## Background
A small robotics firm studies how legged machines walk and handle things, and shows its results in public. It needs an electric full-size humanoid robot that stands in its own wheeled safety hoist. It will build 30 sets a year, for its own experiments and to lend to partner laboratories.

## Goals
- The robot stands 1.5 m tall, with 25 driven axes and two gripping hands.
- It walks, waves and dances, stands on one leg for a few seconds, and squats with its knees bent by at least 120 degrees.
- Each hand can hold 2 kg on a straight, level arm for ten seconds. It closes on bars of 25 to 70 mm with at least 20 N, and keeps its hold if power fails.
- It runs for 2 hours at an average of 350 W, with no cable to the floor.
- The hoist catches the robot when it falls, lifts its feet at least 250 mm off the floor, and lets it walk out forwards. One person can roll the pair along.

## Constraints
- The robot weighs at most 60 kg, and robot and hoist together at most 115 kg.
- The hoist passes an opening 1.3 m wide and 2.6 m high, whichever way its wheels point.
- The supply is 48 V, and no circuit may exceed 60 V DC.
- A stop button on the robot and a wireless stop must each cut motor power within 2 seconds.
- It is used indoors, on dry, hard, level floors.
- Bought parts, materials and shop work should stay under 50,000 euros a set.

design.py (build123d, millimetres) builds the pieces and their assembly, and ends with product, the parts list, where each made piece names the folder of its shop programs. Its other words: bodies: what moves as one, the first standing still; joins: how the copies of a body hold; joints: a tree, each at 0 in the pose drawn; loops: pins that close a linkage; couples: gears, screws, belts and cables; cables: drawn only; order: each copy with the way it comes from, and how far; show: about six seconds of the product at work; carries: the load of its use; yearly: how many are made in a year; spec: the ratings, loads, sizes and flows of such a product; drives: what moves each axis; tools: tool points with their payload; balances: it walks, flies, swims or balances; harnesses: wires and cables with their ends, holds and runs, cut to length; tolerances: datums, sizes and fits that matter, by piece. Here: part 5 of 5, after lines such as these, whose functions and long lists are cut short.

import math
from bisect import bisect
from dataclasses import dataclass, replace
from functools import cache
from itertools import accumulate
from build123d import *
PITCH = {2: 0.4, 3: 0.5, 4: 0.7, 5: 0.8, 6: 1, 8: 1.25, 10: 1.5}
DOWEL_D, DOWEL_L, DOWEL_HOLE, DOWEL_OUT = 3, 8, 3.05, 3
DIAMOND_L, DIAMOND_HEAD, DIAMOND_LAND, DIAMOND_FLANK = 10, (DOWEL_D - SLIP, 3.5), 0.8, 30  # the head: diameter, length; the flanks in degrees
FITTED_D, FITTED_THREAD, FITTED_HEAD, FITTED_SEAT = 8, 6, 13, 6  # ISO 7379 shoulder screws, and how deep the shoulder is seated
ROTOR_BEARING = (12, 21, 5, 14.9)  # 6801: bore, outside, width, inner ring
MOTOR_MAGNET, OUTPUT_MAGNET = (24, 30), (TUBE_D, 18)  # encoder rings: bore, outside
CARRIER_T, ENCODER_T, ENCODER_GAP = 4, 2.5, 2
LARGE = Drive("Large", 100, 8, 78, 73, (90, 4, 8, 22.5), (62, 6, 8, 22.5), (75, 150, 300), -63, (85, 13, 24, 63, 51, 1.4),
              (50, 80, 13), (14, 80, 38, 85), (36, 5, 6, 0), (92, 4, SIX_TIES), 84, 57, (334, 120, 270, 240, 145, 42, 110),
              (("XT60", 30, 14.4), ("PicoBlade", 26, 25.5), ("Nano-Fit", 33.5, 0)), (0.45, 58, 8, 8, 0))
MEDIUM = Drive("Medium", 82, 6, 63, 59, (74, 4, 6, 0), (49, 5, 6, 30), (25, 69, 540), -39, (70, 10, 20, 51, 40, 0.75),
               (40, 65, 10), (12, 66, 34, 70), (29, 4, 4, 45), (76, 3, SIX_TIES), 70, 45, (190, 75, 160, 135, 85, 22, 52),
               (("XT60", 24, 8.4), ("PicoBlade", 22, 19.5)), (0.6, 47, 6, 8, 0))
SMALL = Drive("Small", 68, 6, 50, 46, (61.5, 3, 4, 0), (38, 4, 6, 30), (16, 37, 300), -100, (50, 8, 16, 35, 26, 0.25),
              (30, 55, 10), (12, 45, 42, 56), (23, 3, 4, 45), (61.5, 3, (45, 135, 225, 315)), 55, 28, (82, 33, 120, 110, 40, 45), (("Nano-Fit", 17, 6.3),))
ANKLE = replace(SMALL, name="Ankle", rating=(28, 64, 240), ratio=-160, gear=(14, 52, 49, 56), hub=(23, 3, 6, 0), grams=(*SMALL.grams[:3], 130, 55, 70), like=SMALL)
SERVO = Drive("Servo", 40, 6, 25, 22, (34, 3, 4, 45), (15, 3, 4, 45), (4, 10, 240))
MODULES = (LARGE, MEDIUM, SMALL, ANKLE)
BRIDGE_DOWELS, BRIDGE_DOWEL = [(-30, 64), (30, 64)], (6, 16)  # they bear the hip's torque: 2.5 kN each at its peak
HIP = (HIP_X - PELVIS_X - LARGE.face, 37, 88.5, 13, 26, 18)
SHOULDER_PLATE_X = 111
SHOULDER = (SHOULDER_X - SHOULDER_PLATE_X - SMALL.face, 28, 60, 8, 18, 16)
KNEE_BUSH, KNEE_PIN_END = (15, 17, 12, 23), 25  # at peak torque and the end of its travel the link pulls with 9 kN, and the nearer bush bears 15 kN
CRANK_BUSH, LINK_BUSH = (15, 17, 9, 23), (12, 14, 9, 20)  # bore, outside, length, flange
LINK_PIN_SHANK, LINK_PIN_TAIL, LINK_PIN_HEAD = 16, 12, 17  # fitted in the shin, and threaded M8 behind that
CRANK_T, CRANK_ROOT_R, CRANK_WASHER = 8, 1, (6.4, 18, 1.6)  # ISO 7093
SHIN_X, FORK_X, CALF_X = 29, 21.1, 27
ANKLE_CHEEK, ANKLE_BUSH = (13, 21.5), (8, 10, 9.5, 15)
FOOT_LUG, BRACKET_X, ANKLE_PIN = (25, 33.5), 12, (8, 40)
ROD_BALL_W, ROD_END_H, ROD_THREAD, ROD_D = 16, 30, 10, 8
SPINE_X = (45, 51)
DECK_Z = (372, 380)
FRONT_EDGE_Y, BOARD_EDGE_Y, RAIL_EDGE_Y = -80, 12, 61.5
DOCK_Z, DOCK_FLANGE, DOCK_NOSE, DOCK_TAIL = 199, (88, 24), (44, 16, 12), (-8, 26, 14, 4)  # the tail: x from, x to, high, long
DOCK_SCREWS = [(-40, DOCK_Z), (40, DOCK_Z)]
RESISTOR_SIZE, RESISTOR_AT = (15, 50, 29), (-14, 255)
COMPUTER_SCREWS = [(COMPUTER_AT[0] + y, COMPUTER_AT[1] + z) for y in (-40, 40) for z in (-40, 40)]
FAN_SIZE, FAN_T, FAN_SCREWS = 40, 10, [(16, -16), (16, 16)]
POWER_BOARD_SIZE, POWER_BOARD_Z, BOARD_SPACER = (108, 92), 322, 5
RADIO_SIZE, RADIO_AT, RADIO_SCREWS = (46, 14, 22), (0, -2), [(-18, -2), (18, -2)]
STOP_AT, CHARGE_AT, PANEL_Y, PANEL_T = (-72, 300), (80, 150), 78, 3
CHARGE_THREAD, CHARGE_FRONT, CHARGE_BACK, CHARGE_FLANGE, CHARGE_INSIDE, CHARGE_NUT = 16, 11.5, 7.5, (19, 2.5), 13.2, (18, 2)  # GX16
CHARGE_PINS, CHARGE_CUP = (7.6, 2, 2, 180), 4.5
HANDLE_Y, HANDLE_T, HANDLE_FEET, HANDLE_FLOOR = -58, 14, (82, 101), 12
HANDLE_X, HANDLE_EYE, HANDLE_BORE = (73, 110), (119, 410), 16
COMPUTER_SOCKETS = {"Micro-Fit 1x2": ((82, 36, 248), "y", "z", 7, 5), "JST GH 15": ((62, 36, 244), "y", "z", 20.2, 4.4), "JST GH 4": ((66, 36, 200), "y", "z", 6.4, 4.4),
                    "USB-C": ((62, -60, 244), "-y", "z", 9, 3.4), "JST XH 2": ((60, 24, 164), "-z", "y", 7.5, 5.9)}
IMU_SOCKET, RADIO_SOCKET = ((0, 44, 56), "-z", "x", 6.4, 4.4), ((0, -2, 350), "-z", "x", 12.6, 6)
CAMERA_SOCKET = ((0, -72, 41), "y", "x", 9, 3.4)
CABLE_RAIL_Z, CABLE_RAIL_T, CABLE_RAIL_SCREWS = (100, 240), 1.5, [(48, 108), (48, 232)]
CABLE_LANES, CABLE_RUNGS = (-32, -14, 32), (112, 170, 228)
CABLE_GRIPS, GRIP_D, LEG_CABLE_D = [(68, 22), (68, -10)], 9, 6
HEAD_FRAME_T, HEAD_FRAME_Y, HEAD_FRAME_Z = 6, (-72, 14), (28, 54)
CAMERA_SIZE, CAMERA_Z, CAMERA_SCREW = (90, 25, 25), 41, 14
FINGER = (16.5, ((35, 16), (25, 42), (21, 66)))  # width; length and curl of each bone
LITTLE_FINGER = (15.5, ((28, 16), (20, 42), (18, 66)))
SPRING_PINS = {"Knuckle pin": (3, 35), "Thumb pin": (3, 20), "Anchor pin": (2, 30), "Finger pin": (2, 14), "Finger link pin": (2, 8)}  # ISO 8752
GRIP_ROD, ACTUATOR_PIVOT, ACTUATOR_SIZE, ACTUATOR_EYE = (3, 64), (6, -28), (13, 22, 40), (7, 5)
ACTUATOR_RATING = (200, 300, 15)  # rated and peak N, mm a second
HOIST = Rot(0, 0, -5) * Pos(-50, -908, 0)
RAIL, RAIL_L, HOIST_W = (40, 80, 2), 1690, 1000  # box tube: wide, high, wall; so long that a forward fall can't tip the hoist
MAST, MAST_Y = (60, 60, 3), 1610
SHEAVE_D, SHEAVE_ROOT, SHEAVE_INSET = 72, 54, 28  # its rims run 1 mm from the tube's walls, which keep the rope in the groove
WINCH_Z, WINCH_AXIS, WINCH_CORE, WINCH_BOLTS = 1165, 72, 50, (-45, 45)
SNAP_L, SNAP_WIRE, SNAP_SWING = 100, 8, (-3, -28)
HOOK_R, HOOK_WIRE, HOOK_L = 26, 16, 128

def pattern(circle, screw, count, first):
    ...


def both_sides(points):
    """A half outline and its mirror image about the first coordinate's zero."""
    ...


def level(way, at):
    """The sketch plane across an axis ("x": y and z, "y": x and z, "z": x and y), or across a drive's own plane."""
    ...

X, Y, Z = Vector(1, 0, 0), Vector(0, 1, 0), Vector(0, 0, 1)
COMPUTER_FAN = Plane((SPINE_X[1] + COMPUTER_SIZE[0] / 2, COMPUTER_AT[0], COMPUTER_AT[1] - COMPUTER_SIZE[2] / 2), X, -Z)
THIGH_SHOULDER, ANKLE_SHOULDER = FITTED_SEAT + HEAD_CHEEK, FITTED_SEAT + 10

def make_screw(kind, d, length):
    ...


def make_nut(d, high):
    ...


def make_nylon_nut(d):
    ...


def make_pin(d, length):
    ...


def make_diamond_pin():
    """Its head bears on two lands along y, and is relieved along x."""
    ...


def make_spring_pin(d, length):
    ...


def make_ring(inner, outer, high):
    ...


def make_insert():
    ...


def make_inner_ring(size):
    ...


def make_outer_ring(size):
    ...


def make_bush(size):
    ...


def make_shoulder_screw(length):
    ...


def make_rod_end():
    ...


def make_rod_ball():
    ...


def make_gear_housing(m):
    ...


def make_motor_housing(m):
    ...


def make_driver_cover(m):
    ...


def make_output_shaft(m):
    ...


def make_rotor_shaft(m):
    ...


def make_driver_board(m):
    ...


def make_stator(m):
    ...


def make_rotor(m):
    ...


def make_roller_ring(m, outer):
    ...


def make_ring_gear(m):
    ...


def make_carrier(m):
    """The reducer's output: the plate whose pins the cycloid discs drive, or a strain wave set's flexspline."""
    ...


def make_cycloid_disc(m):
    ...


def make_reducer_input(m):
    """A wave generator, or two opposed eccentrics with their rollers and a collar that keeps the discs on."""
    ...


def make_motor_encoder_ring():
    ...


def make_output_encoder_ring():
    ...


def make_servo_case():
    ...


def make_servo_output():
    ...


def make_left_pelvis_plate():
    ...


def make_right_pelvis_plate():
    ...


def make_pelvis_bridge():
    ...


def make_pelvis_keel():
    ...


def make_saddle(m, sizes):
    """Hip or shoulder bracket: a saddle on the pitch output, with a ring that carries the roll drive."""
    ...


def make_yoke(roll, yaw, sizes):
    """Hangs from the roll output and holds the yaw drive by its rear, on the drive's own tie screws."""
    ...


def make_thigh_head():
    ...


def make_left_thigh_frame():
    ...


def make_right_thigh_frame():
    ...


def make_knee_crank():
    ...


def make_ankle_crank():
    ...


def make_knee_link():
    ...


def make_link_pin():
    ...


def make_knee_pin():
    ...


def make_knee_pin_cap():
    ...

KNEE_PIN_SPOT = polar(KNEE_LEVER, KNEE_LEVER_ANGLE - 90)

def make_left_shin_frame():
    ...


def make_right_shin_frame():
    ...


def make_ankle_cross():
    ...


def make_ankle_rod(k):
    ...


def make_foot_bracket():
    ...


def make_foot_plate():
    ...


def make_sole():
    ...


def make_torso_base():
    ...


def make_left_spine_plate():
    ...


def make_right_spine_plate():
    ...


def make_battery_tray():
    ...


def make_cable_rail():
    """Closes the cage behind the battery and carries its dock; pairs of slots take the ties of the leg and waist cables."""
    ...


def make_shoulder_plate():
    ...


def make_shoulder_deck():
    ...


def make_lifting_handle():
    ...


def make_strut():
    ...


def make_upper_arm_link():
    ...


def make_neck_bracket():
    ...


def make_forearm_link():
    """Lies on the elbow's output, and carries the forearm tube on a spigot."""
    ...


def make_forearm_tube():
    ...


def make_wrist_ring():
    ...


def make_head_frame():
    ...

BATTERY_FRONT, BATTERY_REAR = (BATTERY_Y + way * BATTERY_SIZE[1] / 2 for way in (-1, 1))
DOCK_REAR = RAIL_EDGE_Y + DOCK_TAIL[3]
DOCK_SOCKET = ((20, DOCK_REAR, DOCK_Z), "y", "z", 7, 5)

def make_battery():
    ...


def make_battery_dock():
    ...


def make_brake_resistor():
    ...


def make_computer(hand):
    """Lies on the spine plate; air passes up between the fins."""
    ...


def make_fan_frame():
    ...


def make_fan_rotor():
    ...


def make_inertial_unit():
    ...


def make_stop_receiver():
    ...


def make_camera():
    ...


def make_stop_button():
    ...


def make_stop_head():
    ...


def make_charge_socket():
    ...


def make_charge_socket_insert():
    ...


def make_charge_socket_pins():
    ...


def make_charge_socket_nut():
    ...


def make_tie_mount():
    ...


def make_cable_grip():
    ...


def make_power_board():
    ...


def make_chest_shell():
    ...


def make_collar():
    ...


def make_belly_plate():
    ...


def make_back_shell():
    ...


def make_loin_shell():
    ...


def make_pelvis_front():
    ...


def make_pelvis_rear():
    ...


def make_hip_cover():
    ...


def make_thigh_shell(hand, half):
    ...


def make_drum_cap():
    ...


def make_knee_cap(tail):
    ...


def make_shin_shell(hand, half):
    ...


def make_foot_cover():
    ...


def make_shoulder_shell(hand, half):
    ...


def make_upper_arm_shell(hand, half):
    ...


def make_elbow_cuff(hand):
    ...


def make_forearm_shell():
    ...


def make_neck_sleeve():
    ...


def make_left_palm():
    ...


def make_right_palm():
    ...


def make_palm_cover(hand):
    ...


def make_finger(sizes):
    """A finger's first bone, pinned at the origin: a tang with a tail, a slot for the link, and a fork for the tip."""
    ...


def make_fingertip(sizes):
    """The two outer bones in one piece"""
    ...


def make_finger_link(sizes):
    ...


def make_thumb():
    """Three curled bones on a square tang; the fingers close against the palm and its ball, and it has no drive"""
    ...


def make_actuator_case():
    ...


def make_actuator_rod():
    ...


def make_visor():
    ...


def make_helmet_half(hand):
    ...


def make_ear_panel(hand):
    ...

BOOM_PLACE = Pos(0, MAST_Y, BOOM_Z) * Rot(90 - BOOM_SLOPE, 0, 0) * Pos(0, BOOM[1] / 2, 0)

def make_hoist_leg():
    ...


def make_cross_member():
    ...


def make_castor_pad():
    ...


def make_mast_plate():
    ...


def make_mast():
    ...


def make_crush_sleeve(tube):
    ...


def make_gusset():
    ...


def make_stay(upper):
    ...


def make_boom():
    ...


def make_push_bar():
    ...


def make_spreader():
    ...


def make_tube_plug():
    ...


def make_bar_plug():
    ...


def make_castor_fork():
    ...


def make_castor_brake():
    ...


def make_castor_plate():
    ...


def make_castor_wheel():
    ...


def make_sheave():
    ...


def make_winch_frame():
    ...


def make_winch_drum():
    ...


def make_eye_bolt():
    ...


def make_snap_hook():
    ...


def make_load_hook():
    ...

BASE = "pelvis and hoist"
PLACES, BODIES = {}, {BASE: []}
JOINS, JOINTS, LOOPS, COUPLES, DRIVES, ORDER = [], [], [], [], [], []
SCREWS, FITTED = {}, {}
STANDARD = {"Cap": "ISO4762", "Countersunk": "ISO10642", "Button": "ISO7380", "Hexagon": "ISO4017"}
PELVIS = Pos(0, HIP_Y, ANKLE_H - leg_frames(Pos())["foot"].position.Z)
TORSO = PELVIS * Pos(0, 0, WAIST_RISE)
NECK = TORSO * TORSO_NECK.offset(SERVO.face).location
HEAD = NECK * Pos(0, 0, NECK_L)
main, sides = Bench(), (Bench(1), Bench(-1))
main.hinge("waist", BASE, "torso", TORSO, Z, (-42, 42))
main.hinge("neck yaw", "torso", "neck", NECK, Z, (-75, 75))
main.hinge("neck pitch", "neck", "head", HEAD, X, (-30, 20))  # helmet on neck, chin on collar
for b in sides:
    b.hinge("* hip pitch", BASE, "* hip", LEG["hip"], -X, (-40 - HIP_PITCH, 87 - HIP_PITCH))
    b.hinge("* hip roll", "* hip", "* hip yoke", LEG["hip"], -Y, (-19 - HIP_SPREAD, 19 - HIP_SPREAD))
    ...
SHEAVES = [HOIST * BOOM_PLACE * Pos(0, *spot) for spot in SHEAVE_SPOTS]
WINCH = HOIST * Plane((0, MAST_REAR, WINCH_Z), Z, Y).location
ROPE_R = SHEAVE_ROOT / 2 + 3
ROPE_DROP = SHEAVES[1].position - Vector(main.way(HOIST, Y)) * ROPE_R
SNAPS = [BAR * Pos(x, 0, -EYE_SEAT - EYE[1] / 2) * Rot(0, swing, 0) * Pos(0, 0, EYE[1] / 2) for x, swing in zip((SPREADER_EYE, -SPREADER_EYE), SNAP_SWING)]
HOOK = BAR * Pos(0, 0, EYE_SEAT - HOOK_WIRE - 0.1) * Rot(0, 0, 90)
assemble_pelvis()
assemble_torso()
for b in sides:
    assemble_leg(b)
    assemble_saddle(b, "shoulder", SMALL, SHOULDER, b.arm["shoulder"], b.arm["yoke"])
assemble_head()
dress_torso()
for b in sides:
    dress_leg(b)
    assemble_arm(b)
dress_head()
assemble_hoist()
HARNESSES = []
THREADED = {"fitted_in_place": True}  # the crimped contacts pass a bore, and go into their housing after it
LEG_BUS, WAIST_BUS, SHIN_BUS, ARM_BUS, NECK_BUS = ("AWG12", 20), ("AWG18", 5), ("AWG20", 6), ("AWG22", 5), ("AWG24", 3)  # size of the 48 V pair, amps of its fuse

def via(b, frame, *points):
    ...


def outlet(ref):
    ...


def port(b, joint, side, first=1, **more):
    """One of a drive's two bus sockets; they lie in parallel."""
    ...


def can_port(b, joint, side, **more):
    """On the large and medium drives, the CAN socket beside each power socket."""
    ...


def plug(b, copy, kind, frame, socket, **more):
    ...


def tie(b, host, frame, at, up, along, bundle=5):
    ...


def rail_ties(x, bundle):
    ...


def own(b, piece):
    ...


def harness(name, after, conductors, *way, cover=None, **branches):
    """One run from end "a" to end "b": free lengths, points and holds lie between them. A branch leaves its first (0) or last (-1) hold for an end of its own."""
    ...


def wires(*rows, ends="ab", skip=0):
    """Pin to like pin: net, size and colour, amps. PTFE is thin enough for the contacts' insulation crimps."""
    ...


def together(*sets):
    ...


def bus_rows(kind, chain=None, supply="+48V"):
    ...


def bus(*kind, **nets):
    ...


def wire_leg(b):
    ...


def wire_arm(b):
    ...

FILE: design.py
def wire_torso():
    def computer(b, kind):
        return plug(b, "Motion computer-1" if b.side > 0 else "Vision computer-1", kind, TORSO, COMPUTER_SOCKETS[kind], keyed="numbered sleeve and cut length")

    (left, right), board = sides, "Power board-1"
    harness("Battery lead", board, {"wires": [[net, f"a.{pin}", f"b.{pin}", f"6 mm2 {colour} silicone", 30] for pin, net, colour in ((1, "GND", "black"), (2, "PACK", "red"))]},
            outlet("J1"), 120, *via(main, TORSO, (1, 80, 262), (1, 85, 220)), plug(main, "Battery dock-1", "lead", TORSO, ((1, DOCK_REAR, DOCK_Z), "y", "x"), pitch=7))
    harness("Charge lead", board, wires(("CHARGE", "AWG20 red", 4), ("GND", "AWG20 black", 4)),
            plug(main, "Battery dock-1", "Micro-Fit 1x2", TORSO, DOCK_SOCKET, keyed="numbered sleeve and cut length"), 170, *via(main, TORSO, (22, 84, 182), (36, 78, 146), (56, 62, 136), (66, 42, 141)),
            plug(main, "Charge socket pins-1", "solder", TORSO, ((CHARGE_AT[0], PANEL_Y - PANEL_T - CHARGE_BACK - CHARGE_CUP, CHARGE_AT[1]), "-y", "x"), pitch=CHARGE_PINS[0]), cover="twisted")
    harness("Brake resistor lead", board, wires(("BRAKE", "AWG16 black", 10), ("BRAKE_48V", "AWG16 red", 10)),
            outlet("J13"), 100, *via(main, TORSO, (-44, 52, 298), (-58, 42, 274), (-44, 28, 256)),
            plug(main, "Brake resistor-1", "lead", TORSO, ((RESISTOR_SIZE[0] / 2 - SPINE_X[0], RESISTOR_AT[0] + RESISTOR_SIZE[1] / 2, RESISTOR_AT[1]), "y", "z"), pitch=4), cover="twisted")
    plus, minus, *can = bus_rows(WAIST_BUS, "WAIST")
    sensor = wires(("SENSOR_12V", "AWG26 red", 1), ("GND", "AWG26 black", 1), *can, ends="ef")
    harness("Waist feed", board, together({"wires": [[net, f"a.{a}", f"b.{3 - a}", f"{size} PTFE flex", amps] for a, (net, size, amps) in enumerate((plus, minus), 1)]}, wires(*can, ends="ad", skip=2), sensor),
            outlet("J4"), 90, *via(main, TORSO, (-16, 60, 282)), *rail_ties(CABLE_LANES[1], 4.6), 60, port(main, "waist", -1), cover="braid",
            d=(-1, 75, can_port(main, "waist", -1)), e=(0, 115, *via(main, TORSO, (-21, 62, 294)), outlet("J16")),
            f=(-1, 245, *via(main, TORSO, (-8, 58, 84), (-2, 32, 79), (0, 9, 78), (0, 0, 62), (0, 0, 2)), *via(main, PELVIS, (0, 1, 60), (0, 14, 47), (0, 35, 38)),
               plug(main, "Inertial unit-1", "JST GH 4", PELVIS, IMU_SOCKET, **THREADED)))
    harness("Neck feed", board, bus(NECK_BUS, "NECK"),
            outlet("J7"), 80, *via(main, TORSO, (20, 48, 272), (34, 32, 265)), tie(left, "Left spine plate-1", TORSO, (SPINE_X[0], 0, 270), -X, Y, 3),
            105, *via(main, TORSO, (30, -32, 276), (12, -51, 298)), port(main, "neck yaw", 1), cover="twisted")
    harness("Neck yaw to pitch", "@neck pitch servo", bus(NECK_BUS),
            port(main, "neck yaw", -1), 262, *via(main, TORSO, (-9, -44, 304), (-6, -27, 320), (-3, -24, 376)), *via(main, NECK, (-10, 16, 40), (-18, 18, 72), (-38, 13, 84)),
            port(main, "neck pitch", -1), cover="twisted")
    harness("Camera cable", "@camera mount", {"cables": [{"kind": "USB flex robot cable", "d": 3, "from": "a", "to": "b", "amps": 0.7}]},
            computer(right, "USB-C"), 110, *via(main, TORSO, (-52, -100, 256), (-30, -88, 280)), tie(right, "Right spine plate-1", TORSO, (SPINE_X[0], -65, 314), -X, Y + Z, 3),
            335, *via(main, TORSO, (-24, -26, 338), (3, -20, 376)), *via(main, NECK, (6, 22, 40), (4, 27, 80)), *via(main, HEAD, (2, 24, 26), (0, -8, 41)),
            plug(main, "Depth camera-1", "USB-C", HEAD, CAMERA_SOCKET))
    harness("Computer link", "Battery-1", wires(*((net, f"AWG28 {colour}", 0.05) for net, colour in (("TX+>RX+", "orange"), ("TX->RX-", "white"), ("RX+>TX+", "green"), ("RX->TX-", "grey")))),
            computer(left, "JST GH 4"), 95, *via(main, TORSO, (58, 70, 186), (32, 72, 172)), tie(main, "Cable rail-1", TORSO, (9, RAIL_EDGE_Y + CABLE_RAIL_T, CABLE_RUNGS[1]), Y, X, 2.4),
            115, *via(main, TORSO, (-14, 72, 170), (-32, 73, 173), (-58, 70, 186)), computer(right, "JST GH 4"), cover="twisted")
    chains = ("LEFT_LEG", "RIGHT_LEG", "WAIST", "LEFT_ARM", "RIGHT_ARM", "NECK")
    harness("CAN trunk", board, wires(*((f"{chain}_{net}", f"AWG28 {colour}", 0.05) for chain in chains for net, colour in (("CANH", "yellow"), ("CANL", "green"))),
                                      ("RUN_SENSE", "AWG28 orange", 0.01), ("RELAY_SENSE", "AWG28 blue", 0.01), ("GND", "AWG28 black", 0.02)),
            outlet("J10"), 140, *via(main, TORSO, (38, 54, 324), (52, 66, 285), (62, 56, 250)), computer(left, "JST GH 15"), cover="twisted")
    for b, ref in zip(sides, ("J8", "J9")):
        harness(f"{b.hand} computer supply", board, wires(("+12V", "AWG20 red", 2.1), ("GND", "AWG20 black", 2.1)),
                outlet(ref), 100, *via(b, TORSO, (50, 54, 296), (66, 62, 270), (80, 58, 252)), computer(b, "Micro-Fit 1x2"), cover="twisted")
        harness(f"{b.hand} fan lead", own(b, "Fan frame"), wires(("FAN", "AWG26 red", 0.1), ("GND", "AWG26 black", 0.1)),
                plug(b, own(b, "Fan frame"), "lead", TORSO, ((60, 8, 157), "y", "x"), pitch=1.4), 29, *via(b, TORSO, (60, 17, 149)), computer(b, "JST XH 2"))
    harness("Receiver lead", board, wires(*((net, f"AWG24 {colour}", 0.2) for net, colour in (("STOP_FEED", "red"), ("GND", "black"), ("STOP_LINK", "orange"), ("RUN", "blue")))),
            outlet("J12"), 135, *via(main, TORSO, (-18, 38, 272), (-16, 22, 264), (-6, 0, 290)), plug(main, "Stop receiver-1", "JST XH 4", TORSO, RADIO_SOCKET), cover="twisted")
    harness("Stop button lead", board, wires(("STOP_FEED", "AWG24 red", 0.2), ("STOP_LINK", "AWG24 orange", 0.2)),
            outlet("J11"), 130, *via(main, TORSO, (-40, 52, 318), (-60, 40, 319), (-78, 20, 314)),
            plug(main, "Stop button-1", "spade 2.8", TORSO, ((STOP_AT[0], PANEL_Y - 28, STOP_AT[1]), "-y", "z"), pitch=7), cover="twisted")


wire_torso()
for b in sides:
    wire_leg(b)
    wire_arm(b)


# ======== Parts list ========
NAVY, SILVER, BLACK = "#18253f paint", "#9c9c9a paint", "#111214 paint"
AL7075, AL6061, STEEL, ALLOY_STEEL = "aluminium 7075-T6", "aluminium 6061-T6", "mild steel S235", "alloy steel 42CrMo4"
PIECES = {}


def made(material, finish, *names):
    PIECES.update({name: {"folder": name.lower().replace(" ", "_"), "material": material, "finish": finish} for name in names})


def pair(*names):
    return [f"{hand} {name}" for name in names for hand in ("Left", "Right")]


def bought(what, material, finish, grams, threads=None):
    """A unit as sold; grams by piece."""
    PIECES.update({name: {"bought": what, "material": material, "finish": finish, "grams": mass} for name, mass in grams.items()})
    for name, listed in (threads or {}).items():
        PIECES[name]["threads"] = listed


def tapped(way, spots, d, mouth, floor, male=False, pitch=None):
    return [{"male": male, "d": d, "pitch": pitch or PITCH[d], "from": list(level(way, mouth).from_local_coords(spot)), "to": list(level(way, floor).from_local_coords(spot))} for spot in spots]


for m in MODULES:
    n, (stator_g, rotor_g, bearing_g, *reducer_g) = m.name, m.grams
    made(AL7075, "aluminium", f"{n} output shaft", f"{n} rotor shaft")
    gearing = "two-disc cycloidal reducer, hollow component set" if m.cycloid else f"strain wave reducer, flat cup component set {20 if m is ANKLE else 17}"
    bought(f"{gearing}, {abs(m.ratio)} to 1, {m.rating[0]} N m", "alloy steel", "blackened steel" if m.cycloid else "bright steel",
           {f"{n} reducer {part}": grams for part, grams in zip(("ring", "output", "input", "disc"), reducer_g)})
    if m.like:
        continue
    made(AL6061, "#17181a anodised aluminium", f"{n} gear housing", f"{n} motor housing", f"{n} driver cover")
    made("FR4", "green", f"{n} driver board")
    motor = "frameless torque motor {} x {}, bore {bore}, 20 poles, {torque} N m, 48 V".format(*m.motor, bore=m.motor[4], torque=m.motor[5])
    bought(motor, "laminated silicon steel", "copper", {f"{n} stator": stator_g})
    bought(motor, "steel ring with neodymium magnets", "nickel", {f"{n} rotor": rotor_g})
    bought("crossed roller bearing {} x {} x {}, sealed on both sides (UU)".format(*m.bearing), "bearing steel", "ground steel",
           {f"{n} roller bearing outer ring": 0.58 * bearing_g, f"{n} roller bearing inner ring": 0.42 * bearing_g})
made(AL7075, "anodised aluminium", *pair("pelvis plate"), "Pelvis bridge", "Pelvis keel", "Hip bracket", "Thigh head", *pair("thigh frame"), "Ankle crank", "Foot bracket",
     "Shoulder yoke", "Upper arm link", "Forearm link", "Knee pin cap")
made(AL6061, "anodised aluminium", "Torso base", *pair("spine plate"), "Battery tray", "Shoulder plate", "Shoulder deck", "Neck bracket", "Head frame", "Forearm tube", "Wrist ring")
made(AL7075, "#17181a anodised aluminium", "Lifting handle", "Shoulder bracket", *pair("shin frame"), "Foot plate")
made(AL7075, "#18253f anodised aluminium", "Hip yoke")
made(ALLOY_STEEL, "nickel", "Knee crank", "Knee link", "Link pin", "Knee pin", "Ankle cross", "Long ankle rod", "Short ankle rod")
made("PA12", NAVY, "Chest shell", "Back shell", "Pelvis front cover", "Pelvis rear cover", "Hip cover", "Foot cover", "Forearm shell",
     *pair("helmet half", "shoulder front shell", "shoulder rear shell", *(f"{limb} {half} shell" for limb in ("thigh", "shin", "upper arm") for half in ("outer", "inner"))))
made("PA12", SILVER, "Collar", "Belly plate", "Loin shell", "Neck sleeve", "Knee outer cap", "Knee inner cap", *pair("elbow cuff", "palm", "palm cover"),
     "Finger", "Fingertip", "Little finger", "Little fingertip", "Thumb")
made("stainless steel 304", "stainless steel", "Finger link", "Little finger link")
made("PA12", BLACK, "Drum cap", *pair("ear panel"))
made("PA12", "#08090b gloss paint", "Visor")
made("aluminium 5052-H32", "aluminium", "Cable rail")
made("rubber", "black rubber", "Sole")
made("FR4", "green", "Power board")
made(STEEL, BLACK, "Hoist leg", "Cross member", "Castor pad", "Mast plate", "Mast", "Gusset", "Lower stay", "Upper stay", "Boom", "Push bar", "Spreader")
made(STEEL, "oiled steel", "Base sleeve", "Mast sleeve")
PIECES["Link pin"]["threads"] = tapped("z", [(0, 0)], 8, -LINK_PIN_SHANK - 2, -LINK_PIN_SHANK - LINK_PIN_TAIL, male=True)
for b in sides:
    PIECES[f"{b.hand} shin frame"]["threads"] = tapped("x", [KNEE_PIN_SPOT], 8, b.side * (LINK_PIN_SHANK - SHIN_X), b.side * (LINK_PIN_SHANK + LINK_PIN_TAIL + 2 - SHIN_X))

PIECES.update({name: {"bought": f"{STANDARD[kind]} M{d}x{length}"} for name, (kind, d, length) in SCREWS.items()})
PIECES.update({name: {"bought": what} for name, what in {
    "Dowel pin": f"ISO2338 {DOWEL_D}x{DOWEL_L}", "Bridge dowel": "ISO2338 {}x{}".format(*BRIDGE_DOWEL), "Ankle pin": "ISO2338 {}x{}".format(*ANKLE_PIN), "Lock nut": "ISO4035 M6",
    "Nut M8": "ISO7040 M8", "Nut M10": "ISO7040 M10", "Insert": "INSERT M3x4", "Rotor bearing outer ring": "BEARING 6801", "Rotor bearing inner ring": "BEARING 6801"}.items()})
bought("diamond locating pin {} p6 x {}, head {:g} x {}, hardened and ground".format(DOWEL_D, DIAMOND_L, *DIAMOND_HEAD), "tool steel", "ground steel", {"Diamond pin": 0.49})
bought("ground shaft {} x {}, h6, through hardened to 52 HRC".format(*GRIP_ROD), "stainless steel 420", "bright steel", {"Grip rod": 3.5})
bought(f"linear servo actuator, stroke 16, {ACTUATOR_RATING[0]} N, self-locking screw, 18 to 60 V, CAN", "aluminium", "#17181a anodised aluminium", {"Hand actuator": 30, "Hand actuator rod": 4})
for name, (d, length) in SPRING_PINS.items():
    bought(f"slotted spring pin ISO 8752 {d} x {length}, heavy duty", "spring steel", "oiled spring steel", {name: round(0.0037 * d * d * length, 2)})
    PIECES[name]["flexible"] = True
# The motor's ring has as many poles as its rotor: their field has died away at the output's sensor, which gives the joint's absolute angle
bought("encoder ring magnet {} x {} x {}, 20 poles".format(*MOTOR_MAGNET, ENCODER_T), "neodymium", "nickel", {"Motor encoder ring": 4})
bought("encoder ring magnet {} x {} on a steel hub, diametric".format(*OUTPUT_MAGNET), "steel", "nickel", {"Output encoder ring": 3})
bought("servo actuator 40 mm, strain wave, hollow shaft, 48 V, CAN, 4 N m", "aluminium", "#17181a anodised aluminium", {"Servo case": 230, "Servo output": 40},
       {"Servo case": tapped("z", pattern(*SERVO.mount), 3, 0, -8), "Servo output": tapped("z", pattern(*SERVO.output), 3, SERVO.face, 0)})
bought("large washer M6, ISO 7093", "steel", "zinc steel", {"Crank washer": 2.8})
for name, size, grams in (("Knee bush", KNEE_BUSH, 5.9), ("Crank bush", CRANK_BUSH, 4.9), ("Link bush", LINK_BUSH, 4), ("Ankle bush", ANKLE_BUSH, 2.7)):
    bought("flanged composite bush {} x {} x {}, flange {}".format(*size), "steel with bronze and PTFE lining", "tin-plated steel", {name: grams})
for name, length, grams in (("Thigh shoulder screw", THIGH_SHOULDER, 11), ("Ankle shoulder screw", ANKLE_SHOULDER, 13.5)):
    bought(f"shoulder screw {FITTED_D} x {length}, M{FITTED_THREAD}, ISO 7379, 12.9", "alloy steel 12.9", "blackened steel", {name: grams}, {name: tapped("z", [(0, 0)], FITTED_THREAD, 0, -11, male=True)})
bought("female rod end M6, bore 6, 35 degree misalignment ball, 6.8 kN", "steel", "zinc steel", {"Rod end": 18, "Rod end ball": 10}, {"Rod end": tapped("z", [(0, 0)], 6, -ROD_END_H, 12 - ROD_END_H)})
STRUT_L = SHOULDER_PLATE_X - SPINE_X[1]
bought(f"hexagon standoff M4 x {STRUT_L}", "steel", "zinc steel", {"Shoulder strut": 18}, {"Shoulder strut": tapped("z", [(0, 0)], 4, 0, 10) + tapped("z", [(0, 0)], 4, STRUT_L, STRUT_L - 10)})
bought("aluminium spacer M3 x 5", "aluminium", "aluminium", {"Board spacer": 0.3})
bought("slide-in lithium-ion battery pack 13S3P, 48 V, 15 Ah, 30 A, 60 A for 10 s, with protection, thermistor, one-way charge contacts and power button", "ABS", "dark grey plastic", {"Battery": 3500})
bought("blind-mate drawer connector, 2 poles of 60 A and 2 of 5 A, 125 V, with 6 mm2 leads", "pbt, glass-filled", "black plastic", {"Battery dock": 35},
       {"Battery dock": tapped("y", DOCK_SCREWS, 3, RAIL_EDGE_Y, BATTERY_REAR + 0.5)})
bought("aluminium-housed braking resistor 4.7 ohm, 50 W, 1250 W for 1 s, with leads", "aluminium", "gold anodised aluminium", {"Brake resistor": 35})
for out, name, what in ((1, "Motion computer", "embedded real-time computer with 6 CAN FD ports and 2 digital inputs, 12 V 25 W"), (-1, "Vision computer", "embedded vision computer with Wi-Fi, 12 V 25 W")):
    x, y, z = COMPUTER_FAN.origin
    bought(what, "aluminium", "dark grey anodised aluminium", {name: 480},
           {name: tapped("x", COMPUTER_SCREWS, 3, out * SPINE_X[1], out * (SPINE_X[1] + 7)) + tapped("z", [(out * (x + u), y + v) for u, v in FAN_SCREWS], 3, z, z + 7)})
bought("bonded cable tie mount 10 x 10", "nylon", "black plastic", {"Tie mount": 0.2})
bought(f"split cable grip for a {GRIP_D} mm hole, cable {LEG_CABLE_D} mm", "nylon", "black plastic", {"Cable grip": 0.5})
bought("axial fan 40 x 40 x 10, 12 V 1 W", "pbt, glass-filled", "black plastic", {"Fan frame": 10, "Fan rotor": 7})
bought("inertial measurement unit, CAN, 12 V", "aluminium", "orange anodised aluminium", {"Inertial unit": 25})
bought("wireless stop receiver, 12 V, relay contact", "ABS", "grey plastic", {"Stop receiver": 25}, {"Stop receiver": tapped("z", RADIO_SCREWS, 3, DECK_Z[0], DECK_Z[0] - 7)})
bought("stereo depth camera 90 x 25 x 25, USB 5 V", "aluminium", "black plastic", {"Depth camera": 75},
       {"Depth camera": tapped("y", both_sides([(CAMERA_SCREW, CAMERA_Z)]), 3, HEAD_FRAME_Y[0], HEAD_FRAME_Y[0] - 5)})
bought("mushroom stop switch, latching, 16 mm bush, 1 NC, 24 V 1 A", "pa6", "black plastic", {"Stop button": 10, "Stop button head": 6, "Stop button nut": 1.5},
       {"Stop button": tapped("z", [(0, 0)], 16, -9.5, -0.5, True, 1), "Stop button nut": tapped("z", [(0, 0)], 16, 0, 4, pitch=1)})
PIECES["Stop button head"]["finish"] = "red plastic"
INLET = "GX aviation connector, 16 mm panel socket, 2 pins, 125 V, 7 A"
bought(INLET, "zinc alloy, nickel plated", "nickel", {"Charge socket": 9.6}, {"Charge socket": tapped("z", [(0, 0)], CHARGE_THREAD, 0, CHARGE_FRONT, True, 1)})
bought(INLET, "phenolic", "black plastic", {"Charge socket insert": 1.2})
bought(INLET, "brass, silver plated", "brass", {"Charge socket pins": 0.91})
bought(INLET, "brass, nickel plated", "nickel", {"Charge socket nut": 1.4}, {"Charge socket nut": tapped("z", [(0, 0)], CHARGE_THREAD, 2, 2 + CHARGE_NUT[1], pitch=1)})
bought("swivel castor 100 x 32 PU, 150 kg, rear ones braked", "mild steel", "blackened steel", {"Castor plate": 270, "Castor fork": 380, "Castor wheel": 200, "Castor brake": 45})
PIECES["Castor wheel"].update(material="polyurethane on nylon", finish="#6e2029 plastic")
bought("tube plug 40 x 80", "HDPE", "black plastic", {"Tube plug": 17})
bought("round tube plug 25", "HDPE", "black plastic", {"Bar plug": 3})
bought(f"rope sheave {SHEAVE_D} mm with bearing, bore 10", "steel", "zinc steel", {"Sheave": 300})
bought("hand winch 250 kg, load brake", "mild steel S235", "zinc steel", {"Winch frame": 650, "Winch drum": 1890})
EYE_THREAD = tapped("z", [(0, 0)], 8, 0, -52, male=True)
bought("long-shank eye bolt M8 x 52, 400 kg", "forged steel", "blackened steel", {"Eye bolt": 62}, {"Eye bolt": EYE_THREAD})
bought("swing hanger M8 with captive snap hook, 230 kg", "forged steel", "blackened steel", {"Hanger bolt": 62, "Snap hook": 90}, {"Hanger bolt": EYE_THREAD})
bought("eye hook with safety latch, 500 kg", "forged steel", "#8f1d22 paint", {"Load hook": 330})

# ---- Rope and tethers ----
TAIL = SHEAVES[0].position + Vector(main.way(HOIST, Y)) * ROPE_R
ALONG_BOOM, DOWN = main.way(HOIST * BOOM_PLACE), [0, 0, -1]
CORDS = [{"d": 4, "finish": "steel", "through": [[BASE, main.point(WINCH, (0, 0, WINCH_AXIS + WINCH_CORE / 2 + 2)), [0, 0, 1]], [BASE, list(TAIL), [0, 0, 1]],
                                                 *([BASE, main.point(sheave, (0, ROPE_R, 0)), ALONG_BOOM] for sheave in SHEAVES), [BASE, list(ROPE_DROP), DOWN],
                                                 ["spreader", main.point(HOOK, (0, 0, HOOK_L)), DOWN]]}]
for b, snap in zip(sides, SNAPS):
    top, foot = Vector(main.point(snap, (0, 0, 2 * SNAP_WIRE - SNAP_L))), Vector(b.point(TORSO, (HANDLE_EYE[0] + 5, HANDLE_Y, HANDLE_EYE[1] + 13)))
    CORDS.append({"d": 16, "finish": "black fabric", "through": [[body, list(at), list((foot - top).normalized())] for body, at in (("spreader", top), ("torso", foot))]})


def stride(lifted, other):
    return {f"{lifted} hip pitch": 45, f"{lifted} knee": 70, f"{lifted} ankle pitch": 15, f"{lifted} hip roll": 6, f"{lifted} hip yaw": 10, f"{lifted} ankle roll": 6,
            f"{other} shoulder pitch": 55, f"{other} elbow": 40, "waist": 12 if lifted == "left" else -12}


def move(pose, seconds):
    return {"move": {axis["joint"]: 0 for axis in DRIVES} | pose, "seconds": seconds}


WAVE = {"right shoulder pitch": 90, "right shoulder roll": 35, "right elbow": 55, "right wrist": -60, "left shoulder roll": 20, "left shoulder yaw": 30, "left wrist": 40,
        "left grip": 58, "right grip": -10, "neck yaw": 30, "neck pitch": -10}
SHOW = [move(stride("left", "right"), 0.8), move({}, 0.7), move(stride("right", "left"), 0.8), move({}, 0.7), move(WAVE, 1), move(WAVE | {"right shoulder yaw": 40}, 0.5),
        move(WAVE | {"right shoulder yaw": -10, "neck yaw": -20, "right grip": 58, "left grip": 0}, 0.9), move({}, 1)]

if __name__ == "__main__":
    assembly = Compound(children=[
        *[place * make_torso_base() for place in PLACES["Torso base"]],  # Torso base
        *[place * make_gear_housing(MEDIUM) for place in PLACES["Medium gear housing"]],  # Medium gear housing
        *[place * make_pin(DOWEL_D, DOWEL_L) for place in PLACES["Dowel pin"]],  # Dowel pin
        *[place * make_diamond_pin() for place in PLACES["Diamond pin"]],  # Diamond pin
        *[place * make_roller_ring(MEDIUM, True) for place in PLACES["Medium roller bearing outer ring"]],  # Medium roller bearing outer ring
        *[place * make_roller_ring(MEDIUM, False) for place in PLACES["Medium roller bearing inner ring"]],  # Medium roller bearing inner ring
        *[place * make_output_shaft(MEDIUM) for place in PLACES["Medium output shaft"]],  # Medium output shaft
        *[place * make_carrier(MEDIUM) for place in PLACES["Medium reducer output"]],  # Medium reducer output
        *[place * make_screw("Countersunk", 4, 14) for place in PLACES["Countersunk screw M4x14"]],  # Countersunk screw M4x14
        *[place * make_ring_gear(MEDIUM) for place in PLACES["Medium reducer ring"]],  # Medium reducer ring
        *[place * make_cycloid_disc(MEDIUM) for place in PLACES["Medium reducer disc"]],  # Medium reducer disc
        *[place * make_rotor_shaft(MEDIUM) for place in PLACES["Medium rotor shaft"]],  # Medium rotor shaft
        *[place * make_reducer_input(MEDIUM) for place in PLACES["Medium reducer input"]],  # Medium reducer input
        *[place * make_rotor(MEDIUM) for place in PLACES["Medium rotor"]],  # Medium rotor
        *[place * make_outer_ring(ROTOR_BEARING) for place in PLACES["Rotor bearing outer ring"]],  # Rotor bearing outer ring
        *[place * make_inner_ring(ROTOR_BEARING) for place in PLACES["Rotor bearing inner ring"]],  # Rotor bearing inner ring
        *[place * make_motor_encoder_ring() for place in PLACES["Motor encoder ring"]],  # Motor encoder ring
        *[place * make_output_encoder_ring() for place in PLACES["Output encoder ring"]],  # Output encoder ring
        *[place * make_motor_housing(MEDIUM) for place in PLACES["Medium motor housing"]],  # Medium motor housing
        *[place * make_stator(MEDIUM) for place in PLACES["Medium stator"]],  # Medium stator
        *[place * make_driver_board(MEDIUM) for place in PLACES["Medium driver board"]],  # Medium driver board
        *[place * make_screw("Cap", 2, 5) for place in PLACES["Cap screw M2x5"]],  # Cap screw M2x5
        *[place * make_driver_cover(MEDIUM) for place in PLACES["Medium driver cover"]],  # Medium driver cover
        *[place * make_screw("Cap", 3, 45) for place in PLACES["Cap screw M3x45"]],  # Cap screw M3x45
        *[place * make_pelvis_bridge() for place in PLACES["Pelvis bridge"]],  # Pelvis bridge
        *[place * make_screw("Cap", 5, 25) for place in PLACES["Cap screw M5x25"]],  # Cap screw M5x25
        *[place * make_inertial_unit() for place in PLACES["Inertial unit"]],  # Inertial unit
        *[place * make_screw("Cap", 3, 10) for place in PLACES["Cap screw M3x10"]],  # Cap screw M3x10
        *[place * make_left_pelvis_plate() for place in PLACES["Left pelvis plate"]],  # Left pelvis plate
        *[place * make_gear_housing(LARGE) for place in PLACES["Large gear housing"]],  # Large gear housing
        *[place * make_roller_ring(LARGE, True) for place in PLACES["Large roller bearing outer ring"]],  # Large roller bearing outer ring
        *[place * make_roller_ring(LARGE, False) for place in PLACES["Large roller bearing inner ring"]],  # Large roller bearing inner ring
        *[place * make_output_shaft(LARGE) for place in PLACES["Large output shaft"]],  # Large output shaft
        *[place * make_carrier(LARGE) for place in PLACES["Large reducer output"]],  # Large reducer output
        *[place * make_screw("Countersunk", 5, 16) for place in PLACES["Countersunk screw M5x16"]],  # Countersunk screw M5x16
        *[place * make_ring_gear(LARGE) for place in PLACES["Large reducer ring"]],  # Large reducer ring
        *[place * make_cycloid_disc(LARGE) for place in PLACES["Large reducer disc"]],  # Large reducer disc
        *[place * make_rotor_shaft(LARGE) for place in PLACES["Large rotor shaft"]],  # Large rotor shaft
        *[place * make_reducer_input(LARGE) for place in PLACES["Large reducer input"]],  # Large reducer input
        *[place * make_rotor(LARGE) for place in PLACES["Large rotor"]],  # Large rotor
        *[place * make_motor_housing(LARGE) for place in PLACES["Large motor housing"]],  # Large motor housing
        *[place * make_stator(LARGE) for place in PLACES["Large stator"]],  # Large stator
        *[place * make_driver_board(LARGE) for place in PLACES["Large driver board"]],  # Large driver board
        *[place * make_driver_cover(LARGE) for place in PLACES["Large driver cover"]],  # Large driver cover
        *[place * make_screw("Cap", 4, 55) for place in PLACES["Cap screw M4x55"]],  # Cap screw M4x55

        *[place * make_screw("Countersunk", 4, 16) for place in PLACES["Countersunk screw M4x16"]],  # Countersunk screw M4x16
        *[place * make_pin(*BRIDGE_DOWEL) for place in PLACES["Bridge dowel"]],  # Bridge dowel
        *[place * make_screw("Countersunk", 5, 20) for place in PLACES["Countersunk screw M5x20"]],  # Countersunk screw M5x20
        *[place * make_right_pelvis_plate() for place in PLACES["Right pelvis plate"]],  # Right pelvis plate
        *[place * make_pelvis_keel() for place in PLACES["Pelvis keel"]],  # Pelvis keel
        *[place * make_screw("Countersunk", 3, 12) for place in PLACES["Countersunk screw M3x12"]],  # Countersunk screw M3x12
        *[place * make_left_spine_plate() for place in PLACES["Left spine plate"]],  # Left spine plate
        *[place * make_computer("Left") for place in PLACES["Motion computer"]],  # Motion computer
        *[place * make_fan_frame() for place in PLACES["Fan frame"]],  # Fan frame
        *[place * make_fan_rotor() for place in PLACES["Fan rotor"]],  # Fan rotor
        *[place * make_screw("Cap", 3, 16) for place in PLACES["Cap screw M3x16"]],  # Cap screw M3x16
        *[place * make_strut() for place in PLACES["Shoulder strut"]],  # Shoulder strut
        *[place * make_shoulder_plate() for place in PLACES["Shoulder plate"]],  # Shoulder plate
        *[place * make_gear_housing(SMALL) for place in PLACES["Small gear housing"]],  # Small gear housing
        *[place * make_roller_ring(SMALL, True) for place in PLACES["Small roller bearing outer ring"]],  # Small roller bearing outer ring
        *[place * make_roller_ring(SMALL, False) for place in PLACES["Small roller bearing inner ring"]],  # Small roller bearing inner ring
        *[place * make_output_shaft(SMALL) for place in PLACES["Small output shaft"]],  # Small output shaft
        *[place * make_carrier(SMALL) for place in PLACES["Small reducer output"]],  # Small reducer output
        *[place * make_screw("Countersunk", 3, 10) for place in PLACES["Countersunk screw M3x10"]],  # Countersunk screw M3x10
        *[place * make_ring_gear(SMALL) for place in PLACES["Small reducer ring"]],  # Small reducer ring
        *[place * make_rotor_shaft(SMALL) for place in PLACES["Small rotor shaft"]],  # Small rotor shaft
        *[place * make_reducer_input(SMALL) for place in PLACES["Small reducer input"]],  # Small reducer input
        *[place * make_rotor(SMALL) for place in PLACES["Small rotor"]],  # Small rotor
        *[place * make_motor_housing(SMALL) for place in PLACES["Small motor housing"]],  # Small motor housing
        *[place * make_stator(SMALL) for place in PLACES["Small stator"]],  # Small stator
        *[place * make_driver_board(SMALL) for place in PLACES["Small driver board"]],  # Small driver board
        *[place * make_driver_cover(SMALL) for place in PLACES["Small driver cover"]],  # Small driver cover
        *[place * make_screw("Cap", 3, 40) for place in PLACES["Cap screw M3x40"]],  # Cap screw M3x40
        *[place * make_right_spine_plate() for place in PLACES["Right spine plate"]],  # Right spine plate
        *[place * make_computer("Right") for place in PLACES["Vision computer"]],  # Vision computer
        *[place * make_brake_resistor() for place in PLACES["Brake resistor"]],  # Brake resistor
        *[place * make_screw("Cap", 3, 8) for place in PLACES["Cap screw M3x8"]],  # Cap screw M3x8
        *[place * make_battery_tray() for place in PLACES["Battery tray"]],  # Battery tray
        *[place * make_cable_rail() for place in PLACES["Cable rail"]],  # Cable rail
        *[place * make_battery_dock() for place in PLACES["Battery dock"]],  # Battery dock
        *[place * make_screw("Button", 3, 5) for place in PLACES["Button screw M3x5"]],  # Button screw M3x5
        *[place * make_screw("Button", 3, 8) for place in PLACES["Button screw M3x8"]],  # Button screw M3x8
        *[place * make_shoulder_deck() for place in PLACES["Shoulder deck"]],  # Shoulder deck
        *[place * make_servo_case() for place in PLACES["Servo case"]],  # Servo case
        *[place * make_servo_output() for place in PLACES["Servo output"]],  # Servo output
        *[place * make_stop_receiver() for place in PLACES["Stop receiver"]],  # Stop receiver
        *[place * make_screw("Countersunk", 3, 14) for place in PLACES["Countersunk screw M3x14"]],  # Countersunk screw M3x14
        *[place * make_ring(3.2, 6, BOARD_SPACER) for place in PLACES["Board spacer"]],  # Board spacer
        *[place * make_power_board() for place in PLACES["Power board"]],  # Power board
        *[place * make_screw("Cap", 3, 12) for place in PLACES["Cap screw M3x12"]],  # Cap screw M3x12
        *[place * make_battery() for place in PLACES["Battery"]],  # Battery
        *[place * make_saddle(LARGE, HIP) for place in PLACES["Hip bracket"]],  # Hip bracket
        *[place * make_screw("Cap", 6, 12) for place in PLACES["Cap screw M6x12"]],  # Cap screw M6x12
        *[place * make_yoke(LARGE, MEDIUM, HIP) for place in PLACES["Hip yoke"]],  # Hip yoke
        *[place * make_screw("Cap", 3, 65) for place in PLACES["Cap screw M3x65"]],  # Cap screw M3x65
        *[place * make_screw("Countersunk", 6, 20) for place in PLACES["Countersunk screw M6x20"]],  # Countersunk screw M6x20
        *[place * make_thigh_head() for place in PLACES["Thigh head"]],  # Thigh head
        *[place * make_screw("Cap", 5, 10) for place in PLACES["Cap screw M5x10"]],  # Cap screw M5x10
        *[place * make_left_thigh_frame() for place in PLACES["Left thigh frame"]],  # Left thigh frame
        *[place * make_bush(KNEE_BUSH) for place in PLACES["Knee bush"]],  # Knee bush
        *[place * make_knee_crank() for place in PLACES["Knee crank"]],  # Knee crank
        *[place * make_screw("Countersunk", 6, 16) for place in PLACES["Countersunk screw M6x16"]],  # Countersunk screw M6x16
        *[place * make_shoulder_screw(THIGH_SHOULDER) for place in PLACES["Thigh shoulder screw"]],  # Thigh shoulder screw
        *[place * make_left_shin_frame() for place in PLACES["Left shin frame"]],  # Left shin frame
        *[place * make_bush(ANKLE_BUSH) for place in PLACES["Ankle bush"]],  # Ankle bush
        *[place * make_foot_bracket() for place in PLACES["Foot bracket"]],  # Foot bracket
        *[place * make_ankle_cross() for place in PLACES["Ankle cross"]],  # Ankle cross
        *[place * make_shoulder_screw(ANKLE_SHOULDER) for place in PLACES["Ankle shoulder screw"]],  # Ankle shoulder screw
        *[place * make_foot_plate() for place in PLACES["Foot plate"]],  # Foot plate
        *[place * make_screw("Countersunk", 5, 14) for place in PLACES["Countersunk screw M5x14"]],  # Countersunk screw M5x14
        *[place * make_foot_cover() for place in PLACES["Foot cover"]],  # Foot cover
        *[place * make_insert() for place in PLACES["Insert"]],  # Insert
        *[place * make_sole() for place in PLACES["Sole"]],  # Sole
        *[place * make_pin(*ANKLE_PIN) for place in PLACES["Ankle pin"]],  # Ankle pin
        *[place * make_output_shaft(ANKLE) for place in PLACES["Ankle output shaft"]],  # Ankle output shaft
        *[place * make_carrier(ANKLE) for place in PLACES["Ankle reducer output"]],  # Ankle reducer output
        *[place * make_ring_gear(ANKLE) for place in PLACES["Ankle reducer ring"]],  # Ankle reducer ring
        *[place * make_rotor_shaft(ANKLE) for place in PLACES["Ankle rotor shaft"]],  # Ankle rotor shaft
        *[place * make_reducer_input(ANKLE) for place in PLACES["Ankle reducer input"]],  # Ankle reducer input
        *[place * make_ankle_crank() for place in PLACES["Ankle crank"]],  # Ankle crank
        *[place * make_screw("Countersunk", 4, 12) for place in PLACES["Countersunk screw M4x12"]],  # Countersunk screw M4x12
        *[place * make_ankle_rod(1) for place in PLACES["Short ankle rod"]],  # Short ankle rod
        *[place * make_nut(6, 3) for place in PLACES["Lock nut"]],  # Lock nut
        *[place * make_rod_end() for place in PLACES["Rod end"]],  # Rod end
        *[place * make_rod_ball() for place in PLACES["Rod end ball"]],  # Rod end ball
        *[place * make_screw("Button", 6, 22) for place in PLACES["Button screw M6x22"]],  # Button screw M6x22
        *[place * make_screw("Button", 6, 25) for place in PLACES["Button screw M6x25"]],  # Button screw M6x25
        *[place * make_ankle_rod(0) for place in PLACES["Long ankle rod"]],  # Long ankle rod
        *[place * make_knee_pin() for place in PLACES["Knee pin"]],  # Knee pin
        *[place * make_knee_pin_cap() for place in PLACES["Knee pin cap"]],  # Knee pin cap
        *[place * make_screw("Countersunk", 6, 12) for place in PLACES["Countersunk screw M6x12"]],  # Countersunk screw M6x12
        *[place * make_knee_link() for place in PLACES["Knee link"]],  # Knee link
        *[place * make_bush(CRANK_BUSH) for place in PLACES["Crank bush"]],  # Crank bush
        *[place * make_bush(LINK_BUSH) for place in PLACES["Link bush"]],  # Link bush
        *[place * make_link_pin() for place in PLACES["Link pin"]],  # Link pin
        *[place * make_ring(*CRANK_WASHER) for place in PLACES["Crank washer"]],  # Crank washer
        *[place * make_screw("Button", 6, 12) for place in PLACES["Button screw M6x12"]],  # Button screw M6x12
        *[place * make_saddle(SMALL, SHOULDER) for place in PLACES["Shoulder bracket"]],  # Shoulder bracket
        *[place * make_screw("Cap", 4, 10) for place in PLACES["Cap screw M4x10"]],  # Cap screw M4x10
        *[place * make_right_thigh_frame() for place in PLACES["Right thigh frame"]],  # Right thigh frame
        *[place * make_right_shin_frame() for place in PLACES["Right shin frame"]],  # Right shin frame
        *[place * make_neck_bracket() for place in PLACES["Neck bracket"]],  # Neck bracket
        *[place * make_neck_sleeve() for place in PLACES["Neck sleeve"]],  # Neck sleeve
        *[place * make_head_frame() for place in PLACES["Head frame"]],  # Head frame
        *[place * make_camera() for place in PLACES["Depth camera"]],  # Depth camera
        *[place * make_visor() for place in PLACES["Visor"]],  # Visor
        *[place * make_pelvis_front() for place in PLACES["Pelvis front cover"]],  # Pelvis front cover
        *[place * make_pelvis_rear() for place in PLACES["Pelvis rear cover"]],  # Pelvis rear cover
        *[place * make_chest_shell() for place in PLACES["Chest shell"]],  # Chest shell
        *[place * make_collar() for place in PLACES["Collar"]],  # Collar
        *[place * make_back_shell() for place in PLACES["Back shell"]],  # Back shell
        *[place * make_stop_button() for place in PLACES["Stop button"]],  # Stop button
        *[place * make_stop_head() for place in PLACES["Stop button head"]],  # Stop button head
        *[place * make_ring(16, 20, 4) for place in PLACES["Stop button nut"]],  # Stop button nut
        *[place * make_charge_socket() for place in PLACES["Charge socket"]],  # Charge socket
        *[place * make_charge_socket_insert() for place in PLACES["Charge socket insert"]],  # Charge socket insert
        *[place * make_charge_socket_pins() for place in PLACES["Charge socket pins"]],  # Charge socket pins
        *[place * make_charge_socket_nut() for place in PLACES["Charge socket nut"]],  # Charge socket nut
        *[place * make_belly_plate() for place in PLACES["Belly plate"]],  # Belly plate
        *[place * make_loin_shell() for place in PLACES["Loin shell"]],  # Loin shell
        *[place * make_hip_cover() for place in PLACES["Hip cover"]],  # Hip cover
        *[place * make_shin_shell("Left", "outer") for place in PLACES["Left shin outer shell"]],  # Left shin outer shell
        *[place * make_shin_shell("Left", "inner") for place in PLACES["Left shin inner shell"]],  # Left shin inner shell
        *[place * make_thigh_shell("Left", "outer") for place in PLACES["Left thigh outer shell"]],  # Left thigh outer shell
        *[place * make_knee_cap(True) for place in PLACES["Knee outer cap"]],  # Knee outer cap
        *[place * make_drum_cap() for place in PLACES["Drum cap"]],  # Drum cap
        *[place * make_thigh_shell("Left", "inner") for place in PLACES["Left thigh inner shell"]],  # Left thigh inner shell
        *[place * make_knee_cap(False) for place in PLACES["Knee inner cap"]],  # Knee inner cap
        *[place * make_yoke(SMALL, SMALL, SHOULDER) for place in PLACES["Shoulder yoke"]],  # Shoulder yoke
        *[place * make_screw("Cap", 3, 60) for place in PLACES["Cap screw M3x60"]],  # Cap screw M3x60
        *[place * make_upper_arm_link() for place in PLACES["Upper arm link"]],  # Upper arm link
        *[place * make_upper_arm_shell("Left", "outer") for place in PLACES["Left upper arm outer shell"]],  # Left upper arm outer shell
        *[place * make_forearm_tube() for place in PLACES["Forearm tube"]],  # Forearm tube
        *[place * make_forearm_link() for place in PLACES["Forearm link"]],  # Forearm link
        *[place * make_upper_arm_shell("Left", "inner") for place in PLACES["Left upper arm inner shell"]],  # Left upper arm inner shell
        *[place * make_elbow_cuff("Left") for place in PLACES["Left elbow cuff"]],  # Left elbow cuff
        *[place * make_forearm_shell() for place in PLACES["Forearm shell"]],  # Forearm shell
        *[place * make_shoulder_shell("Left", "rear") for place in PLACES["Left shoulder rear shell"]],  # Left shoulder rear shell
        *[place * make_wrist_ring() for place in PLACES["Wrist ring"]],  # Wrist ring
        *[place * make_screw("Cap", 3, 20) for place in PLACES["Cap screw M3x20"]],  # Cap screw M3x20
        *[place * make_shoulder_shell("Left", "front") for place in PLACES["Left shoulder front shell"]],  # Left shoulder front shell
        *[place * make_left_palm() for place in PLACES["Left palm"]],  # Left palm
        *[place * make_actuator_case() for place in PLACES["Hand actuator"]],  # Hand actuator
        *[place * make_actuator_rod() for place in PLACES["Hand actuator rod"]],  # Hand actuator rod
        *[place * make_spring_pin(*SPRING_PINS["Knuckle pin"]) for place in PLACES["Knuckle pin"]],  # Knuckle pin
        *[place * make_fingertip(FINGER) for place in PLACES["Fingertip"]],  # Fingertip
        *[place * make_finger_link(FINGER) for place in PLACES["Finger link"]],  # Finger link
        *[place * make_spring_pin(*SPRING_PINS["Finger link pin"]) for place in PLACES["Finger link pin"]],  # Finger link pin
        *[place * make_finger(FINGER) for place in PLACES["Finger"]],  # Finger
        *[place * make_spring_pin(*SPRING_PINS["Finger pin"]) for place in PLACES["Finger pin"]],  # Finger pin
        *[place * make_fingertip(LITTLE_FINGER) for place in PLACES["Little fingertip"]],  # Little fingertip
        *[place * make_finger_link(LITTLE_FINGER) for place in PLACES["Little finger link"]],  # Little finger link
        *[place * make_finger(LITTLE_FINGER) for place in PLACES["Little finger"]],  # Little finger
        *[place * make_spring_pin(*SPRING_PINS["Anchor pin"]) for place in PLACES["Anchor pin"]],  # Anchor pin
        *[place * make_pin(*GRIP_ROD) for place in PLACES["Grip rod"]],  # Grip rod
        *[place * make_thumb() for place in PLACES["Thumb"]],  # Thumb
        *[place * make_spring_pin(*SPRING_PINS["Thumb pin"]) for place in PLACES["Thumb pin"]],  # Thumb pin
        *[place * make_palm_cover("Left") for place in PLACES["Left palm cover"]],  # Left palm cover
        *[place * make_shin_shell("Right", "outer") for place in PLACES["Right shin outer shell"]],  # Right shin outer shell
        *[place * make_shin_shell("Right", "inner") for place in PLACES["Right shin inner shell"]],  # Right shin inner shell
        *[place * make_thigh_shell("Right", "outer") for place in PLACES["Right thigh outer shell"]],  # Right thigh outer shell
        *[place * make_thigh_shell("Right", "inner") for place in PLACES["Right thigh inner shell"]],  # Right thigh inner shell
        *[place * make_upper_arm_shell("Right", "outer") for place in PLACES["Right upper arm outer shell"]],  # Right upper arm outer shell
        *[place * make_upper_arm_shell("Right", "inner") for place in PLACES["Right upper arm inner shell"]],  # Right upper arm inner shell
        *[place * make_elbow_cuff("Right") for place in PLACES["Right elbow cuff"]],  # Right elbow cuff
        *[place * make_shoulder_shell("Right", "rear") for place in PLACES["Right shoulder rear shell"]],  # Right shoulder rear shell
        *[place * make_shoulder_shell("Right", "front") for place in PLACES["Right shoulder front shell"]],  # Right shoulder front shell
        *[place * make_right_palm() for place in PLACES["Right palm"]],  # Right palm
        *[place * make_palm_cover("Right") for place in PLACES["Right palm cover"]],  # Right palm cover
        *[place * make_helmet_half("Left") for place in PLACES["Left helmet half"]],  # Left helmet half
        *[place * make_ear_panel("Left") for place in PLACES["Left ear panel"]],  # Left ear panel
        *[place * make_helmet_half("Right") for place in PLACES["Right helmet half"]],  # Right helmet half
        *[place * make_ear_panel("Right") for place in PLACES["Right ear panel"]],  # Right ear panel
        *[place * make_lifting_handle() for place in PLACES["Lifting handle"]],  # Lifting handle
        *[place * make_screw("Cap", 6, 20) for place in PLACES["Cap screw M6x20"]],  # Cap screw M6x20
        *[place * make_hoist_leg() for place in PLACES["Hoist leg"]],  # Hoist leg
        *[place * make_cross_member() for place in PLACES["Cross member"]],  # Cross member
        *[place * make_castor_pad() for place in PLACES["Castor pad"]],  # Castor pad
        *[place * make_castor_plate() for place in PLACES["Castor plate"]],  # Castor plate
        *[place * make_castor_fork() for place in PLACES["Castor fork"]],  # Castor fork
        *[place * make_castor_wheel() for place in PLACES["Castor wheel"]],  # Castor wheel
        *[place * make_screw("Button", 8, 12) for place in PLACES["Button screw M8x12"]],  # Button screw M8x12
        *[place * make_castor_brake() for place in PLACES["Castor brake"]],  # Castor brake
        *[place * make_tube_plug() for place in PLACES["Tube plug"]],  # Tube plug
        *[place * make_mast_plate() for place in PLACES["Mast plate"]],  # Mast plate
        *[place * make_mast() for place in PLACES["Mast"]],  # Mast
        *[place * make_gusset() for place in PLACES["Gusset"]],  # Gusset
        *[place * make_stay(False) for place in PLACES["Lower stay"]],  # Lower stay
        *[place * make_boom() for place in PLACES["Boom"]],  # Boom
        *[place * make_stay(True) for place in PLACES["Upper stay"]],  # Upper stay
        *[place * make_push_bar() for place in PLACES["Push bar"]],  # Push bar
        *[place * make_bar_plug() for place in PLACES["Bar plug"]],  # Bar plug
        *[place * make_sheave() for place in PLACES["Sheave"]],  # Sheave
        *[place * make_screw("Hexagon", 10, 65) for place in PLACES["Hexagon screw M10x65"]],  # Hexagon screw M10x65
        *[place * make_nylon_nut(10) for place in PLACES["Nut M10"]],  # Nut M10
        *[place * make_crush_sleeve(MAST) for place in PLACES["Mast sleeve"]],  # Mast sleeve
        *[place * make_winch_frame() for place in PLACES["Winch frame"]],  # Winch frame
        *[place * make_winch_drum() for place in PLACES["Winch drum"]],  # Winch drum
        *[place * make_screw("Hexagon", 8, 75) for place in PLACES["Hexagon screw M8x75"]],  # Hexagon screw M8x75
        *[place * make_nylon_nut(8) for place in PLACES["Nut M8"]],  # Nut M8
        *[place * make_crush_sleeve(RAIL) for place in PLACES["Base sleeve"]],  # Base sleeve
        *[place * make_screw("Hexagon", 10, 100) for place in PLACES["Hexagon screw M10x100"]],  # Hexagon screw M10x100
        *[place * make_spreader() for place in PLACES["Spreader"]],  # Spreader
        *[place * make_eye_bolt() for place in PLACES["Eye bolt"]],  # Eye bolt
        *[place * make_eye_bolt() for place in PLACES["Hanger bolt"]],  # Hanger bolt
        *[place * make_snap_hook() for place in PLACES["Snap hook"]],  # Snap hook
        *[place * make_load_hook() for place in PLACES["Load hook"]],  # Load hook
        *[place * make_tie_mount() for place in PLACES["Tie mount"]],  # Tie mount
        *[place * make_cable_grip() for place in PLACES["Cable grip"]],  # Cable grip
    ])

product = {
    "name": "Humanoid robot in its safety hoist",
    "yearly": 30,
    "pieces": PIECES,
    "bodies": BODIES,
    "joins": JOINS,
    "joints": JOINTS,
    "loops": LOOPS,
    "couples": COUPLES,
    "drives": DRIVES,
    "tools": [{"on": f"{b.hand} palm-1", "at": b.point(b.arm["hand"], (-20, 0, -90)), "payload_kg": 2} for b in sides],
    "balances": True,
    "carries": [{"on": ["Sheave-2"], "newtons": 520}],  # the robot hanging in its straps
    # Pack: battery, 48 V, through its dock and the battery lead to the power board's 30 A fuse. It is charged at 54.6 V, 4 A through the socket in the back.
    # Motor bus: 48 V, 30 A, behind a DC relay and a MOSFET switch with soft start. Six fused chains each carry it with a CAN pair from driver to driver:
    #   leg feeds, 20 A: hip pitch, hip roll, hip yaw, knee, and behind a 6 A fuse on the knee's driver the two ankle drives;
    #   arm feeds, 5 A: shoulder pitch, roll and yaw, elbow, wrist servo, hand actuator; waist feed, 5 A: waist drive; neck feed, 3 A: two servos.
    #   The motion computer holds each chain to its fuse's rating, and to one and a half times that for a second.
    # Each module's motor, and its two encoders, sit on that module's driver board, which makes its own 3.3 V, 0.6 A. The joints have no brakes.
    # Braking: above 57 V a chopper puts the brake resistor across the motor bus, 690 W.
    # 12 V, 5 A, from the power board ahead of the relay: both computers, each with its fan; by 1 A fuses, the stop loop and the inertial unit. 5 V, 0.7 A: depth camera, by USB.
    # Stop: the button and the receiver's contact lie in series. When either opens, the motion computer brings the robot down into a squat; whatever it does,
    #   one timer turns the MOSFETs off after 1.2 s and another drops the relay after 1.5 s. The computer reads the relay back, and doesn't start on a welded one.
    "cables": CORDS,
    "harnesses": HARNESSES,
    # The bridge dowels have no play: their holes are reamed through each plate into the bridge with the two screwed together, and the plates are marked to it
    "tolerances": {"together": [["Pelvis bridge", plate] for plate in pair("pelvis plate")]},
    "order": ORDER,
    "show": SHOW,
    "spec": {"grams": 50000 + 57000, "volts": 48, "watts": 350, "run_hours": 2},
}
